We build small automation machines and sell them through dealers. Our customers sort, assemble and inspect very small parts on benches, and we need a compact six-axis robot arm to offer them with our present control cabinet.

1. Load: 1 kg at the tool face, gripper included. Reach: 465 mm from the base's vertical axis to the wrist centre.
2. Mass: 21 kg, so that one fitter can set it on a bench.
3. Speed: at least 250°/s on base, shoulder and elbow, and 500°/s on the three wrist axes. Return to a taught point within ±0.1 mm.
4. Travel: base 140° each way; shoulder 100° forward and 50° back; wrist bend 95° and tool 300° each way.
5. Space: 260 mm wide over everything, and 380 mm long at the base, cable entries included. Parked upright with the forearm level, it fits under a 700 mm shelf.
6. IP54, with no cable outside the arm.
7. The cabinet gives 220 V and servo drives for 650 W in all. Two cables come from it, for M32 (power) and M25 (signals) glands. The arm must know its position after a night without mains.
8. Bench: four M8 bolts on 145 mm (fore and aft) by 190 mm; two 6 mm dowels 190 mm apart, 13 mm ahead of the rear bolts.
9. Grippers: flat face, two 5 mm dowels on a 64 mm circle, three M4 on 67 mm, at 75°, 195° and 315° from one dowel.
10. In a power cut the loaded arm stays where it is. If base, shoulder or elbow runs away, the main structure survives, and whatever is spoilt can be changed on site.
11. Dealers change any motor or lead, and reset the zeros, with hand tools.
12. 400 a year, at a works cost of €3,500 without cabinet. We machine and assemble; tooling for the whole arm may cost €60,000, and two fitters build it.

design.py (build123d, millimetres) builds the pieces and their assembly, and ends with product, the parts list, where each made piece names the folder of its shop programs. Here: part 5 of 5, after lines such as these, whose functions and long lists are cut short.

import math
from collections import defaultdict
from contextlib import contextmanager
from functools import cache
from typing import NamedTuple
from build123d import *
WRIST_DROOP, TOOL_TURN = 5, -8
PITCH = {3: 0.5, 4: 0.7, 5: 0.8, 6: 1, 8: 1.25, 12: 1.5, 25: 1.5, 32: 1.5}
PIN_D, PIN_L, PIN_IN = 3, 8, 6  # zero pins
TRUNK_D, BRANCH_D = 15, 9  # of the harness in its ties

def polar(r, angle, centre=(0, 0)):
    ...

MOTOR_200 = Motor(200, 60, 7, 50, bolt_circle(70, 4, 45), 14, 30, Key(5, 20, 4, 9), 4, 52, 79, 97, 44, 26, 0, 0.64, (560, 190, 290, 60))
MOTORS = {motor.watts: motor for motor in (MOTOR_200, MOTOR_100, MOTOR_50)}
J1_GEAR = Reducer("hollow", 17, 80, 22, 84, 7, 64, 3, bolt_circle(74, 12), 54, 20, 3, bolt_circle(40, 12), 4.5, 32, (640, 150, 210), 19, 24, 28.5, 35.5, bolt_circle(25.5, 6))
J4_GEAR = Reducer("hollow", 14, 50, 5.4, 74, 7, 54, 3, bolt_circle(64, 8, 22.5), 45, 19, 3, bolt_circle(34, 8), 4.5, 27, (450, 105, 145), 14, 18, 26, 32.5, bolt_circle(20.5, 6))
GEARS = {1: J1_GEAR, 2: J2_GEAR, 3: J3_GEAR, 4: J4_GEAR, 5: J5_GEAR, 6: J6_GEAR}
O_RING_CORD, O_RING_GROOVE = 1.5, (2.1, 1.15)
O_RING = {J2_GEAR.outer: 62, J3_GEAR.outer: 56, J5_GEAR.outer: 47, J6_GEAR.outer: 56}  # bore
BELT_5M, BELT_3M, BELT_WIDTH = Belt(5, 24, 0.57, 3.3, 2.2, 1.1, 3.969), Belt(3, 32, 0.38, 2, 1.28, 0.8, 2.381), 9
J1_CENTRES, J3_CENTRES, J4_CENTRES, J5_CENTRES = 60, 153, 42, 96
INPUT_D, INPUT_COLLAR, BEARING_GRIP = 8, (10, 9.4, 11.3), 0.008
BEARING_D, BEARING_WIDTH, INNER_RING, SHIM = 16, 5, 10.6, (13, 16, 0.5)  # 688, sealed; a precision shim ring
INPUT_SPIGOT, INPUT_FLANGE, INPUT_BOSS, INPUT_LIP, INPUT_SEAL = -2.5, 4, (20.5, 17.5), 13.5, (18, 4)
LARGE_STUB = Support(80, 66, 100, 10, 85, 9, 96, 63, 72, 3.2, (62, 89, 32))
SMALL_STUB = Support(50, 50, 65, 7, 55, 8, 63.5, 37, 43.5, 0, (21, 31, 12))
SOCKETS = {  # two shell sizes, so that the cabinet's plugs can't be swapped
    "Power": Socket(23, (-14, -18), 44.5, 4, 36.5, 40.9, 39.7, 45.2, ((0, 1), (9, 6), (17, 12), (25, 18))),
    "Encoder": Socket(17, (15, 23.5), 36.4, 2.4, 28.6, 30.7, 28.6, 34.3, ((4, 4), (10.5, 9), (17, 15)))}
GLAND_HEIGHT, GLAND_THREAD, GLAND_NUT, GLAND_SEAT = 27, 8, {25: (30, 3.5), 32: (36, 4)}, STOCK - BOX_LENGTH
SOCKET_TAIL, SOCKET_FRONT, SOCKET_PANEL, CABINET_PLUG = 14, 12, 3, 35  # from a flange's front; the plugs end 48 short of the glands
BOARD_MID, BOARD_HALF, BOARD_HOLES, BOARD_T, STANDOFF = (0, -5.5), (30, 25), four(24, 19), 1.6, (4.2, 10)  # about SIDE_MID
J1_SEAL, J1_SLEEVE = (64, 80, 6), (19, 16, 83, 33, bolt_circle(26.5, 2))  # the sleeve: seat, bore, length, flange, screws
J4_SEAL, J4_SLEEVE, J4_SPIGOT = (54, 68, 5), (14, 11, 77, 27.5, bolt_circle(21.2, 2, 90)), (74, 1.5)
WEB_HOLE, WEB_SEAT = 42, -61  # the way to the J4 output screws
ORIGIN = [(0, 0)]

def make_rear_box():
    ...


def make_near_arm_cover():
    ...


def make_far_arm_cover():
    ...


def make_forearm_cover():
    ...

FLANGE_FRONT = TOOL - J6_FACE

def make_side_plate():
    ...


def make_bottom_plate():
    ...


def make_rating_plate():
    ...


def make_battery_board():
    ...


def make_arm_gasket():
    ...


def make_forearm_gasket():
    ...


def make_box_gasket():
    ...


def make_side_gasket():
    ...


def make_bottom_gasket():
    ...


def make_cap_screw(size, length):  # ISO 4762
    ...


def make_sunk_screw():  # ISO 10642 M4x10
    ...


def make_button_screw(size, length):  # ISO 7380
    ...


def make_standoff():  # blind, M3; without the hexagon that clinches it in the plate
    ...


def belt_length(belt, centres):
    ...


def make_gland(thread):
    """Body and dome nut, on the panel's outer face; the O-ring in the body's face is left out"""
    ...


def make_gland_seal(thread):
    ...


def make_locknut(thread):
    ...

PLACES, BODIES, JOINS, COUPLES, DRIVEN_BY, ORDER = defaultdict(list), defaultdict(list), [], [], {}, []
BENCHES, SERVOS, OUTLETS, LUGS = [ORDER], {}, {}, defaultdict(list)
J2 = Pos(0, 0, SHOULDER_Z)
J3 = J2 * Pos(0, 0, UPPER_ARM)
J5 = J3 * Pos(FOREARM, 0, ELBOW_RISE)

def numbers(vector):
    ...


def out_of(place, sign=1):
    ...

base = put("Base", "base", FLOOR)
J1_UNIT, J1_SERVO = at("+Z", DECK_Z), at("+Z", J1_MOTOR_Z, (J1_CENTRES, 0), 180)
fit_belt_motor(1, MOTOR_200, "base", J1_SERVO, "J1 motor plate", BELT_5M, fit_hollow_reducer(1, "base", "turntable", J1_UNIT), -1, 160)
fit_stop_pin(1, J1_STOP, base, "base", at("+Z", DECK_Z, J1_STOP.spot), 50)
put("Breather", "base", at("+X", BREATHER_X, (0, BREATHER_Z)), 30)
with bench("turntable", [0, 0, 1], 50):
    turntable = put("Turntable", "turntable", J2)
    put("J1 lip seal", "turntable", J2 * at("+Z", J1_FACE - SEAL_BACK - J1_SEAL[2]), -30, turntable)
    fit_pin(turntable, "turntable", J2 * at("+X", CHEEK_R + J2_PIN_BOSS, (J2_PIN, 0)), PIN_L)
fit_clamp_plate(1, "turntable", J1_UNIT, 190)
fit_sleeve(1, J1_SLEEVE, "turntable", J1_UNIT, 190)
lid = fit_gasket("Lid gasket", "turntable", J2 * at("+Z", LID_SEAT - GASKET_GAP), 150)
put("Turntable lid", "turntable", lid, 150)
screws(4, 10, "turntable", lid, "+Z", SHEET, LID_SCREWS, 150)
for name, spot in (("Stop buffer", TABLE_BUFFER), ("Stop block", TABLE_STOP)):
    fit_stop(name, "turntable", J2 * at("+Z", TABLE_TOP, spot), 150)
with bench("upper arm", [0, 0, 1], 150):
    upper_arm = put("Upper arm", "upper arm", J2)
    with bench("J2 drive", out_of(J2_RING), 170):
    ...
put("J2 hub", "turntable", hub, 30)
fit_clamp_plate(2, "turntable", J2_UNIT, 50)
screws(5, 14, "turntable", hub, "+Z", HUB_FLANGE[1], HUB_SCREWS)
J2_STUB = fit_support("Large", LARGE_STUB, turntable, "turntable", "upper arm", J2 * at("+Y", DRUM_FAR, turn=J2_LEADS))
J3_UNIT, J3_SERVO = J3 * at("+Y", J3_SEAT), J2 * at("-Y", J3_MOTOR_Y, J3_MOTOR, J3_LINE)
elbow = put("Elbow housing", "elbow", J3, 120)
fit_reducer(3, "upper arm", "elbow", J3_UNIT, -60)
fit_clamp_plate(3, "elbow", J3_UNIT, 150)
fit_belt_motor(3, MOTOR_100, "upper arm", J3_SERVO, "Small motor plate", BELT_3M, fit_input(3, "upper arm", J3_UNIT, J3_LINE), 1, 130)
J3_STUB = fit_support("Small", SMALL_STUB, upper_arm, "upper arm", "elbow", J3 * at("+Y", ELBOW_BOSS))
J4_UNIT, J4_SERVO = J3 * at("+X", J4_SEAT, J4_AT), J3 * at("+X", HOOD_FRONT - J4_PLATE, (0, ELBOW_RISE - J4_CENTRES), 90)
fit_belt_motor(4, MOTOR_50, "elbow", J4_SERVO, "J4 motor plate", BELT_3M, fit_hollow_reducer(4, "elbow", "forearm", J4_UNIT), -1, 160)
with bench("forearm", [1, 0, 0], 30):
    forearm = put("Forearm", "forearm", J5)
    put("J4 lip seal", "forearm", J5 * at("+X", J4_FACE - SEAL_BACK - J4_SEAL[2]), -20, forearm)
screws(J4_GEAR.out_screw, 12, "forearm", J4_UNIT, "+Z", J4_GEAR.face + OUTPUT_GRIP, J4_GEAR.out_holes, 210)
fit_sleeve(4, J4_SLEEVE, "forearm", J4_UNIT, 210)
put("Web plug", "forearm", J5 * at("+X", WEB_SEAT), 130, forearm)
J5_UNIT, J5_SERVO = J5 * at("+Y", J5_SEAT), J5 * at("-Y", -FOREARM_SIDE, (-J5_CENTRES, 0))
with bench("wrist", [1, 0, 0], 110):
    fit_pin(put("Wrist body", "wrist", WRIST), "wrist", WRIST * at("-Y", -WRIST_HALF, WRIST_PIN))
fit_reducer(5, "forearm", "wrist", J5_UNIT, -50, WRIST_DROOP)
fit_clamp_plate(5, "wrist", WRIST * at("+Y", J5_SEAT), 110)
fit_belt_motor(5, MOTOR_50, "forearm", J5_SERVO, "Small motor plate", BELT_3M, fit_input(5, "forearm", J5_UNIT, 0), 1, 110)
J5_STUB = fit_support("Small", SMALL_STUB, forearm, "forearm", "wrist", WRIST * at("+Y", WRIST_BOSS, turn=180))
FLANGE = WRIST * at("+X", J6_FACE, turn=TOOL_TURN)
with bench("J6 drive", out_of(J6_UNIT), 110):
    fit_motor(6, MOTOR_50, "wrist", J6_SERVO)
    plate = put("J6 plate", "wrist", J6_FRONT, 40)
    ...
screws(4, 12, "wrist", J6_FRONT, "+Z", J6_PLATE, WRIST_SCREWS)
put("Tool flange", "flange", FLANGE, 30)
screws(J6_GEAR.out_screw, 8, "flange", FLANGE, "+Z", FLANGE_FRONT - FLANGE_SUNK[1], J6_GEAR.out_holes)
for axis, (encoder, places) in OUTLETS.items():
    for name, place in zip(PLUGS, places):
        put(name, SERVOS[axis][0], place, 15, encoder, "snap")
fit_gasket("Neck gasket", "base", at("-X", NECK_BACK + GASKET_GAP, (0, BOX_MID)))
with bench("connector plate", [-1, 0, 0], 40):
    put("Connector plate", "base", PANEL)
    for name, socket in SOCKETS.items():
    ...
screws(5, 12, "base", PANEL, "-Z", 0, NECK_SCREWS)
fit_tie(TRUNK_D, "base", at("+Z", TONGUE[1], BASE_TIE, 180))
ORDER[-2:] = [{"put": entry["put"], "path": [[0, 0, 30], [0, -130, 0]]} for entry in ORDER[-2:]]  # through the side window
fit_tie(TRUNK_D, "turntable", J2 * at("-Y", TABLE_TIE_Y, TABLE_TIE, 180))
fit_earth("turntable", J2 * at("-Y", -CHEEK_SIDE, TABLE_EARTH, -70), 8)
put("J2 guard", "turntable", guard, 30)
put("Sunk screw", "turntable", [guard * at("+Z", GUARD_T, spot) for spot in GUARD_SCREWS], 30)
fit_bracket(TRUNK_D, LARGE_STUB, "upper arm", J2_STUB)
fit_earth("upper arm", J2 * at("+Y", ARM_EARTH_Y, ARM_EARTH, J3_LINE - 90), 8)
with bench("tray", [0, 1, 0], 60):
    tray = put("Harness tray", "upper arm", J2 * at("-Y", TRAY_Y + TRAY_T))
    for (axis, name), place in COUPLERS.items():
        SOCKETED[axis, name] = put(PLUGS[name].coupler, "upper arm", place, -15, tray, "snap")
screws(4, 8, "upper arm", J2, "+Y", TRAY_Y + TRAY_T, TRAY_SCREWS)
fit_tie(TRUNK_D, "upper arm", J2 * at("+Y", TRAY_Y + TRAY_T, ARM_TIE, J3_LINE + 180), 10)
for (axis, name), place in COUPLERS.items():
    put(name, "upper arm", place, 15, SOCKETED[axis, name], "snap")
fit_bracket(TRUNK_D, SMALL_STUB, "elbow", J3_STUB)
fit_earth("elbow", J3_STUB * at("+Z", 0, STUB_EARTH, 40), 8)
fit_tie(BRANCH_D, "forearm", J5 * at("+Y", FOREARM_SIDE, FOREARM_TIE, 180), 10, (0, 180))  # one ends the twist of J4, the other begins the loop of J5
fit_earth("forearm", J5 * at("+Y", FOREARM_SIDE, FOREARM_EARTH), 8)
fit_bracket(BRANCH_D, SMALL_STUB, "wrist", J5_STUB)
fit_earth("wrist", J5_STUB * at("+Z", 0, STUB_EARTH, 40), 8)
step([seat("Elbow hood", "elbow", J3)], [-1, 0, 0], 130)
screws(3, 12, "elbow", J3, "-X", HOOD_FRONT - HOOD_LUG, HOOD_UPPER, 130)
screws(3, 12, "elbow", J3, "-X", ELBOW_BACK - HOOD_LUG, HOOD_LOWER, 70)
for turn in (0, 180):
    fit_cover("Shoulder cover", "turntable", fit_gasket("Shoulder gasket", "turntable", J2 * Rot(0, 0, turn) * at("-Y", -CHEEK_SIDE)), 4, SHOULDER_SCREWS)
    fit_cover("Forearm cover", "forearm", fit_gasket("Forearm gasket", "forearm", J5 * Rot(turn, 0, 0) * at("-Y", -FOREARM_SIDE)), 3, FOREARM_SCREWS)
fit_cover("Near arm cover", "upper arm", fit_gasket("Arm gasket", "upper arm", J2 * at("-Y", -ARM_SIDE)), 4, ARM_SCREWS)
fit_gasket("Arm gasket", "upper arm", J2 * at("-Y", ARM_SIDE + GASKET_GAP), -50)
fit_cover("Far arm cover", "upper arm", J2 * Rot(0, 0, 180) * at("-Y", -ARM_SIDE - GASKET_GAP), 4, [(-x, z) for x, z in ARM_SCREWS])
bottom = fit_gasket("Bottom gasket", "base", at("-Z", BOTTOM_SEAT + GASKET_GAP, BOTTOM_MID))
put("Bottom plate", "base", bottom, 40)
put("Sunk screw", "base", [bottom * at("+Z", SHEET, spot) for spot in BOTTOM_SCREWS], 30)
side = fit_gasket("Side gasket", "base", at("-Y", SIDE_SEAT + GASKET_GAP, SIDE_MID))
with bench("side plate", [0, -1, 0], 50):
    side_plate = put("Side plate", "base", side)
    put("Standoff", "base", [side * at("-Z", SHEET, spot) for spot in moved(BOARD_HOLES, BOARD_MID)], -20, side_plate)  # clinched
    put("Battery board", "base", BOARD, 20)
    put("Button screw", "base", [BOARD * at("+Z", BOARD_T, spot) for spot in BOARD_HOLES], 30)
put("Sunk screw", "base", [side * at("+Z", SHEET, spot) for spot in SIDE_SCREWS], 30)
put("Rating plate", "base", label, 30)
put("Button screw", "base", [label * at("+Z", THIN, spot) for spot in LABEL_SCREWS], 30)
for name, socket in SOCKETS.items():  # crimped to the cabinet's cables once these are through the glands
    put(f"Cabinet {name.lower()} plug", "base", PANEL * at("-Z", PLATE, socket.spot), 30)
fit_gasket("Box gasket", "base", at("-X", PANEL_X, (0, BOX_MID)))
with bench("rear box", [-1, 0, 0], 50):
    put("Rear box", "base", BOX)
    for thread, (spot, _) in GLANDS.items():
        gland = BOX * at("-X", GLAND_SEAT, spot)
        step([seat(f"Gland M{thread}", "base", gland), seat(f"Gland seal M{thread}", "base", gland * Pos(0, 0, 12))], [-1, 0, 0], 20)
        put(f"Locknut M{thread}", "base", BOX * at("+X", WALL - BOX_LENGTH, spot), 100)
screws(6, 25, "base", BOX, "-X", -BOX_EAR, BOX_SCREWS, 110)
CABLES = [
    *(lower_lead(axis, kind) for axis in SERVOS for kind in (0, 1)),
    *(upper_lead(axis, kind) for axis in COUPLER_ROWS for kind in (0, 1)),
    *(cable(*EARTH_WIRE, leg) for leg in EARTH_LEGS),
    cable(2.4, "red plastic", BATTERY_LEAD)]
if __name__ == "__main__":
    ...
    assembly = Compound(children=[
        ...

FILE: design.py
        *[place * make_forearm_gasket() for place in PLACES["Forearm gasket"]],  # Forearm gasket
        *[place * make_forearm_cover() for place in PLACES["Forearm cover"]],  # Forearm cover
        *[place * make_arm_gasket() for place in PLACES["Arm gasket"]],  # Arm gasket
        *[place * make_near_arm_cover() for place in PLACES["Near arm cover"]],  # Near arm cover
        *[place * make_far_arm_cover() for place in PLACES["Far arm cover"]],  # Far arm cover
        *[place * make_bottom_gasket() for place in PLACES["Bottom gasket"]],  # Bottom gasket
        *[place * make_bottom_plate() for place in PLACES["Bottom plate"]],  # Bottom plate
        *[place * make_sunk_screw() for place in PLACES["Sunk screw"]],  # Sunk screw
        *[place * make_side_gasket() for place in PLACES["Side gasket"]],  # Side gasket
        *[place * make_side_plate() for place in PLACES["Side plate"]],  # Side plate
        *[place * make_standoff() for place in PLACES["Standoff"]],  # Standoff
        *[place * make_battery_board() for place in PLACES["Battery board"]],  # Battery board
        *[place * make_button_screw(3, 5) for place in PLACES["Button screw"]],  # Button screw
        *[place * make_rating_plate() for place in PLACES["Rating plate"]],  # Rating plate
        *[place * make_box_gasket() for place in PLACES["Box gasket"]],  # Box gasket
        *[place * make_rear_box() for place in PLACES["Rear box"]],  # Rear box
        *[place * make_gland(25) for place in PLACES["Gland M25"]],  # Gland M25
        *[place * make_gland_seal(25) for place in PLACES["Gland seal M25"]],  # Gland seal M25
        *[place * make_locknut(25) for place in PLACES["Locknut M25"]],  # Locknut M25
        *[place * make_gland(32) for place in PLACES["Gland M32"]],  # Gland M32
        *[place * make_gland_seal(32) for place in PLACES["Gland seal M32"]],  # Gland seal M32
        *[place * make_locknut(32) for place in PLACES["Locknut M32"]],  # Locknut M32
        *[place * make_cap_screw(3, 8) for place in PLACES["Screw M3x8"]],  # Screw M3x8
        *[place * make_cap_screw(3, 12) for place in PLACES["Screw M3x12"]],  # Screw M3x12
        *[place * make_cap_screw(3, 14) for place in PLACES["Screw M3x14"]],  # Screw M3x14
        *[place * make_cap_screw(3, 16) for place in PLACES["Screw M3x16"]],  # Screw M3x16
        *[place * make_cap_screw(3, 20) for place in PLACES["Screw M3x20"]],  # Screw M3x20
        *[place * make_cap_screw(3, 35) for place in PLACES["Screw M3x35"]],  # Screw M3x35
        *[place * make_cap_screw(4, 6) for place in PLACES["Screw M4x6"]],  # Screw M4x6
        *[place * make_cap_screw(4, 8) for place in PLACES["Screw M4x8"]],  # Screw M4x8
        *[place * make_cap_screw(4, 10) for place in PLACES["Screw M4x10"]],  # Screw M4x10
        *[place * make_cap_screw(4, 12) for place in PLACES["Screw M4x12"]],  # Screw M4x12
        *[place * make_cap_screw(4, 14) for place in PLACES["Screw M4x14"]],  # Screw M4x14
        *[place * make_cap_screw(4, 20) for place in PLACES["Screw M4x20"]],  # Screw M4x20
        *[place * make_cap_screw(5, 12) for place in PLACES["Screw M5x12"]],  # Screw M5x12
        *[place * make_cap_screw(5, 14) for place in PLACES["Screw M5x14"]],  # Screw M5x14
        *[place * make_cap_screw(5, 16) for place in PLACES["Screw M5x16"]],  # Screw M5x16
        *[place * make_cap_screw(5, 20) for place in PLACES["Screw M5x20"]],  # Screw M5x20
        *[place * make_cap_screw(6, 20) for place in PLACES["Screw M6x20"]],  # Screw M6x20
        *[place * make_cap_screw(6, 25) for place in PLACES["Screw M6x25"]],  # Screw M6x25
    ])

    def made(folder, material, finish):
        return {"folder": folder, "material": material, "finish": finish}

    def bought(name, material, finish, grams, threads=(), **words):
        return {"bought": name, "material": material, "finish": finish, "grams": grams, **({"threads": list(threads)} if threads else {}), **words}

    def thread(d, start, end, male=False):
        return {"male": male, "d": d, "pitch": PITCH[d], "from": numbers(start), "to": numbers(end)}

    def tapped(d, spots, mouth, floor):
        return [thread(d, (*spot, mouth), (*spot, floor)) for spot in spots]

    RED, BLACK = "#d81e24 paint", "#1b1b1d paint"
    MADE = {
        ("aluminium A356", BLACK): ["Base", "Rear box"],
        ("aluminium A356", RED): ["Turntable", "Upper arm", "Elbow housing", "Elbow hood", "Forearm", "Wrist body"],
        ("ABS", "#1b1b1d plastic"): ["Shoulder cover", "Near arm cover", "Far arm cover", "Forearm cover"],
        ("aluminium 6061-T6", RED): ["J2 ring"],
        ("aluminium 6061-T6", "black anodised"): ["J6 plate", "Tool flange"],
        ("aluminium 6061-T6", "aluminium"): ["J2 hub", "Large stub", "Small stub", "J3 input cover", "J5 input cover"],
        ("acetal (POM)", "white plastic"): ["J1 sleeve", "J4 sleeve", "J2 guard", "Harness tray"],
        ("aluminium 6061-T6", "dark grey anodised"): ["J1 ring pulley", "J4 ring pulley", "Input pulley"],
        ("steel C45", "blackened steel"): ["J1 clamp plate", "J2 clamp plate", "J3 clamp plate", "J5 clamp plate", "Stop core"],
        ("steel C45", "ground steel"): ["Input shaft"],
        ("stainless steel 420", "ground steel"): ["Large seal race", "Small seal race"],
        ("mild steel S235", "zinc steel"): ["J1 motor plate", "Small motor plate", "J1 stop pin", "J3 stop pin"],
        ("aluminium 5052-H32", "aluminium"): ["J4 motor plate", "Harness bracket"],
        ("aluminium 5052-H32", BLACK): ["Connector plate", "Side plate", "Bottom plate", "Turntable lid"],
        ("aluminium 5052-H32", RED): ["Rating plate"],
        ("foam", "black foam"): [f"{name} gasket" for name in ("Shoulder", "Arm", "Forearm", "Neck", "Box", "Side", "Bottom", "Lid")],
        ("rubber", "#e0741c rubber"): ["Stop block", "Stop buffer"],
        ("TPU", "#1b1b1d plastic"): ["J1 stop sleeve", "J3 stop sleeve"],
        ("FR4", "green plastic"): ["Battery board"]}
    pieces = {name: made(name.lower().replace(" ", "_"), *kind) for kind, names in MADE.items() for name in names}
    pieces |= {name: {"bought": f"ISO4762 {name[6:]}", "finish": "zinc steel"} for name in PLACES if name.startswith("Screw M")}
    pieces |= {
        "Sunk screw": {"bought": "ISO10642 M4x10", "finish": "zinc steel"},
        "Button screw": {"bought": "ISO7380 M3x5", "finish": "blackened steel"},
        "Stop screw": {"bought": "ISO7380 M4x10", "finish": "zinc steel"},
        "Set screw": {"bought": "ISO4026 M4x5"},
        "Washer": {"bought": "ISO7089 M4", "finish": "zinc steel"},
        "Zero pin": {"bought": f"ISO2338 {PIN_D}x{PIN_L}"},
        **{f"Bearing 688 {ring} ring": {"bought": "BEARING 688"} for ring in ("inner", "outer")},
        "Input key": bought("parallel key DIN6885 A 2 x 2 x 8, steel C45", "steel C45", "bright steel", 0.24),
        "Input lip seal": bought(f"slim rotary shaft seal {INPUT_D} x {INPUT_SEAL[0]} x {INPUT_SEAL[1]}, type A, fkm", "rubber", "brown rubber", 2),
        "Shim ring": bought(f"precision shim ring {SHIM[0]} x {SHIM[1]} x {SHIM[2]}", "spring steel", "bright steel", 0.3),
        "Standoff": bought(f"blind clinch standoff M3 x {STANDOFF[1]}, for a {STANDOFF[0]} hole", "zinc steel", "zinc steel", 0.9, tapped(3, ORIGIN, STANDOFF[1], STANDOFF[1] - 4)),
        "Lock washer": bought("spring lock washer M4, DIN 127 B, 4.1 x 7.6 x 0.9", "zinc steel", "zinc steel", 0.2),
        "Circlip": bought("bore circlip DIN 472 16 x 1, groove 16.8 x 1.1", "spring steel", "blackened spring steel", 0.5, flexible=True),
        "Motor plug": bought("keyed latching crimp plug, Mini-Fit type, 4.2 pitch, 2 x 3 poles, 600 V, 7 A", "PA6 V0", "white plastic", 3),
        "Power coupler": bought("keyed crimp socket for a panel, Mini-Fit type, 4.2 pitch, 2 x 3 poles, 600 V, 7 A", "PA6 V0", "white plastic", 3.5),
        "Encoder plug": bought("keyed latching crimp plug, Micro-Fit type, 3.0 pitch, 2 x 4 poles, 250 V, 2 A", "PA6 V0", "black plastic", 1.5),
        "Encoder coupler": bought("keyed crimp socket for a panel, Micro-Fit type, 3.0 pitch, 2 x 4 poles, 250 V, 2 A", "PA6 V0", "black plastic", 2),
        "Earth terminal": bought("bare crimp lug M4, 0.5 to 1.5 mm2", "copper, tinned", "tin", 0.8),
        "Breather": bought("membrane breather plug M12 x 1.5, IP66", "PA6", "black plastic", 3, [thread(12, (0, 0, 0), (0, 0, -7), True)]),
        "Web plug": bought(f"ribbed blanking plug {WEB_HOLE} mm", "LDPE", "#d81e24 plastic", 3.5, flexible=True)}
    for bundle in (TRUNK_D, BRANCH_D):
        pieces[f"Cable tie {bundle}"] = bought(f"nylon tie with an M4 screw eye, 3.6 x 150, 180 N, drawn round {bundle} mm", "PA6", "white plastic", 0.8)
        pieces[f"Plain tie {bundle}"] = bought(f"nylon cable tie 3.6 x 140, 180 N, drawn round {bundle} mm", "PA6", "white plastic", 0.7, flexible=True)
    for (name, socket), rating, grams in zip(SOCKETS.items(), ("250 V, 13 A", "125 V, 5 A"), (40, 22)):
        kind = f"circular plastic connector CPC, shell {socket.shell}, {sum(count for _, count in socket.pins)} poles, {rating}"
        coupling = {"d": socket.barrel, "pitch": 1.4, "from": [0, 0, SOCKET_FRONT], "to": [0, 0, SOCKET_PANEL]}
        pieces[f"{name} socket"] = bought(f"keyed flange socket, {kind}", "PA6-GF30", "black plastic", grams, [{"male": True, **coupling}])
        pieces[f"Cabinet {name.lower()} plug"] = bought(f"keyed plug with coupling ring, {kind}", "PA6-GF30", "black plastic", grams, [{"male": False, **coupling}])
    for d, grams in ((25, 70), (32, 108)):
        name = f"nickel-plated cable gland M{d} x 1.5 with O-ring and locknut, IP68"
        pieces[f"Gland M{d}"] = bought(name, "brass", "nickel-plated", grams, [thread(d, (0, 0, 0), (0, 0, -GLAND_THREAD), True)])
        pieces[f"Gland seal M{d}"] = bought(name, "rubber", "black rubber", 3)
        pieces[f"Locknut M{d}"] = bought(name, "brass", "nickel-plated", 8, tapped(d, ORIGIN, 0, GLAND_NUT[d][1]))
    for watts, motor in MOTORS.items():
        name = f"AC servo motor {watts} W, 220 V, 3000 rpm rated and 6000 at most, {motor.frame} mm frame, with keyed shaft, shaft seal, 24 V brake of {motor.brake} N m and 17-bit absolute encoder"
        stator, rotor, brake, encoder = motor.grams
        pieces[f"{watts} W stator"] = bought(name, "aluminium and electrical steel", "black paint", stator)
        pieces[f"{watts} W rotor"] = bought(name, "steel", "ground steel", rotor, tapped(motor.end_screw, ORIGIN, motor.shaft_length, motor.shaft_length - 10))
        pieces[f"{watts} W brake"] = bought(name, "steel", "dark grey paint", brake)
        pieces |= {part: bought(name, "PBT-GF30", "#9a1c1c plastic", encoder) for part in (f"{watts} W encoder", f"{watts} W rear encoder") if part in PLACES}
    for axis, gear in GEARS.items():
        name = f"housed strain wave reducer, {gear.kind} type, size {gear.size}, {gear.ratio} to 1, {gear.rated} N m, flange {gear.outer}"
        housing, output, wave = gear.grams
        pieces[f"J{axis} reducer housing"] = bought(name, "alloy steel", "blackened steel", housing)
        pieces[f"J{axis} reducer output"] = bought(name, "alloy steel", "bright steel", output, tapped(gear.out_screw, gear.out_holes, gear.face, gear.face - gear.out_depth))
        pieces[f"J{axis} wave generator"] = bought(name, "bearing steel", "bright steel", wave, tapped(3, gear.in_holes, -gear.input_end, gear.out_depth - gear.input_end))
        if gear.outer in O_RING:
            pieces[f"J{axis} O-ring"] = {"bought": f"ORING {O_RING[gear.outer]}x{O_RING_CORD}"}
    for axis, belt, centres in ((1, BELT_5M, J1_CENTRES), (3, BELT_3M, J3_CENTRES), (4, BELT_3M, J4_CENTRES), (5, BELT_3M, J5_CENTRES)):
        length = belt_length(belt, centres)
        name = f"timing belt round-tooth {belt.pitch} mm, {BELT_WIDTH} wide, endless, {length} long, {length // belt.pitch} teeth"
        pieces[f"J{axis} belt"] = bought(name, "rubber", "black rubber", round(length * belt.pitch / 150), flexible=True)
    for belt, bore, grams in ((BELT_5M, MOTOR_200.shaft, 32), (BELT_3M, INPUT_D, 23)):
        name = f"timing pulley HTD {belt.pitch}M, {belt.teeth} teeth, {BELT_WIDTH} mm belt, bore {bore}, keyway, two set screws, without hub"
        pieces[f"Pulley {belt.pitch}M"] = bought(name, "aluminium 6061", "aluminium", grams, [thread(4, *[(*polar(r, a), 0) for r in (bore / 2, belt.radius - belt.land)]) for a in (0, 90)])
    for size, support, load in (("Large", LARGE_STUB, 15), ("Small", SMALL_STUB, 6.1)):
        name = f"thin section bearing {support.seat} x {support.outer} x {support.width}, radial, {load} kN"
        inner, outer, seal = support.grams
        pieces[f"{size} bearing inner ring"] = bought(name, "bearing steel", "ground steel", inner)
        pieces[f"{size} bearing outer ring"] = bought(name, "bearing steel", "ground steel", outer)
        pieces[f"{size} lip seal"] = bought(f"rotary shaft seal {support.race} x {support.outer} x {support.seal}, type A, nbr", "rubber", "black rubber", seal)
    for axis, (shaft, outer, width), grams in ((1, J1_SEAL, 22), (4, J4_SEAL, 14)):
        pieces[f"J{axis} lip seal"] = bought(f"slim rotary shaft seal {shaft} x {outer} x {width}, type A, nbr", "rubber", "black rubber", grams)

    def hinge(name, on, moves, place, axis=None, **words):
        return {"name": name, "type": "hinge", "on": on, "moves": moves, "at": numbers(place.position), "axis": axis or out_of(place), **words}

    ACROSS = [0, -1, 0]
    joints = [
        hinge("J1", "base", "turntable", J1_UNIT * Pos(0, 0, J1_GEAR.face), range=[-160, 160]),
        hinge("J2", "turntable", "upper arm", J2, ACROSS, range=[-120, 60]),
        hinge("J3", "upper arm", "elbow", J3, ACROSS, range=[-60, 180]),
        hinge("J4", "elbow", "forearm", J4_UNIT * Pos(0, 0, J4_GEAR.face), range=[-180, 180]),
        hinge("J5", "forearm", "wrist", J5, ACROSS, range=[WRIST_DROOP - 110, WRIST_DROOP + 110]),
        hinge("J6", "wrist", "flange", FLANGE, range=[-360 - TOOL_TURN, 360 - TOOL_TURN])]
    joints += [hinge(f"J{axis} input", link, f"J{axis} input", place, way) for axis, link, place, way in (
        (1, "base", J1_UNIT, None), (3, "upper arm", J3_UNIT, ACROSS), (4, "elbow", J4_UNIT, None), (5, "forearm", J5_UNIT, ACROSS))]
    joints += [hinge(f"J{axis} rotor", link, f"J{axis} rotor", place) for axis, (link, place) in SERVOS.items()]

    # N m rated and peak: the lesser of what the reducer bears, and what motor and ratio give at 70 %; then degrees a second, for which no motor passes 5000 rpm
    RATINGS = {1: (22, 43, 324), 2: (40, 82, 297), 3: (17, 43, 337), 4: (5.4, 16, 562), 5: (5.4, 16, 600), 6: (5.4, 16, 600)}

    def reach(turn, lean, lift, roll, spin, seconds):
        return {"move": {"J1": turn, "J2": lean, "J3": lift, "J4": roll, "J5": WRIST_DROOP - 90 - lean - lift, "J6": spin}, "seconds": seconds}

    product = {
        "name": "Compact six-axis robot arm",
        "yearly": 400,
        "pieces": pieces,
        "bodies": dict(BODIES),
        "joins": JOINS,
        "joints": joints,
        "couples": COUPLES,
        "drives": [{"joint": f"J{axis}", "by": DRIVEN_BY[axis], "rated": rated, "peak": peak, "speed": speed, "brake": True} for axis, (rated, peak, speed) in RATINGS.items()],
        "tools": [{"on": "Tool flange-1", "at": numbers((FLANGE * Pos(0, 0, FLANGE_FRONT)).position), "payload_kg": 1}],
        # Supply, all from the cabinet through the two sockets. Its emergency stop and fence plug act on two channels, as a stop of category 1:
        #   the drives ramp down within the peak torques, then they and the 24 V are cut. If the mains fail, the J1 brake gives 51 N m, of the 87 that its reducer bears for a moment.
        # Motors, 220 V three-phase, one drive each: J1, J2 1.6 A (4.9 A peak); J3 0.9 A (2.8 A); J4, J5, J6 0.6 A (2.1 A).
        # Brakes, 24 V, 2 A, one switched output each: J1, J2 0.33 A; J3 to J6 0.25 A. They close without current.
        #   Each motor's power branch runs from the power socket to its motor plug, those of J4, J5 and J6 through a power coupler: six loose cores of thin-wall 600 V ETFE wire, with no jacket, twisted to 3.2 in a braid of 3.5.
        #   U, V, W and earth are AWG 22 (1.1 over the insulation, 3 A steady and 7 A peak), the two brake cores AWG 26 (0.8).
        #   In a plug each pole has a chamber of its own; U and V lie at one end, W and earth in the middle, the brake at the other end.
        # Encoders, 5 V, 0.1 A each, with a serial input on their drive, and 3.6 V, 0.2 mA in all, from the battery board while the mains are off.
        #   Each encoder branch runs from the encoder socket to its encoder plug, the same three through an encoder coupler: three pairs of AWG 28 (0.6), 2.2 laid up and 3 over their one shield and sheath.
        #   The battery lead joins them at that socket. The harness fills 43 % of the J1 sleeve and 37 % of the J4 sleeve, and is greased there.
        # Earth, 0.75 mm2 (1.6 over the insulation, 0.05 ohm to the wrist): from the power socket to a screw on the connector plate, which lies bare on base and rear box;
        #   from a second screw on, lug to lug, to turntable, upper arm, elbow, forearm and wrist. Hood and lid are screwed down on bare faces.
        #   Fuses and the residual current breaker are in the cabinet.
        "cables": CABLES,
        "order": ORDER,
        "show": [
            reach(-80, -35, 0, 0, 0, 1), reach(-80, -52, -8, 0, 0, 0.5), reach(-80, -30, 5, 0, 0, 0.5),
            {"move": {"J1": 0, "J2": 15, "J3": 10, "J4": 90, "J5": 45, "J6": 180}, "seconds": 1},
            reach(85, -35, 0, 0, 90, 1.1), reach(85, -52, -8, 0, 90, 0.5), reach(85, -30, 5, 0, 90, 0.5),
            {"move": {f"J{axis}": 0 for axis in RATINGS}, "seconds": 1}],
        "stands": False,
        "mounted": ["Base-1"],
        "spec": {"grams": 21000, "ip": 54, "volts": 220, "watts": 650}}  # watts: the six motors; the cabinet is fed with 2.03 kVA
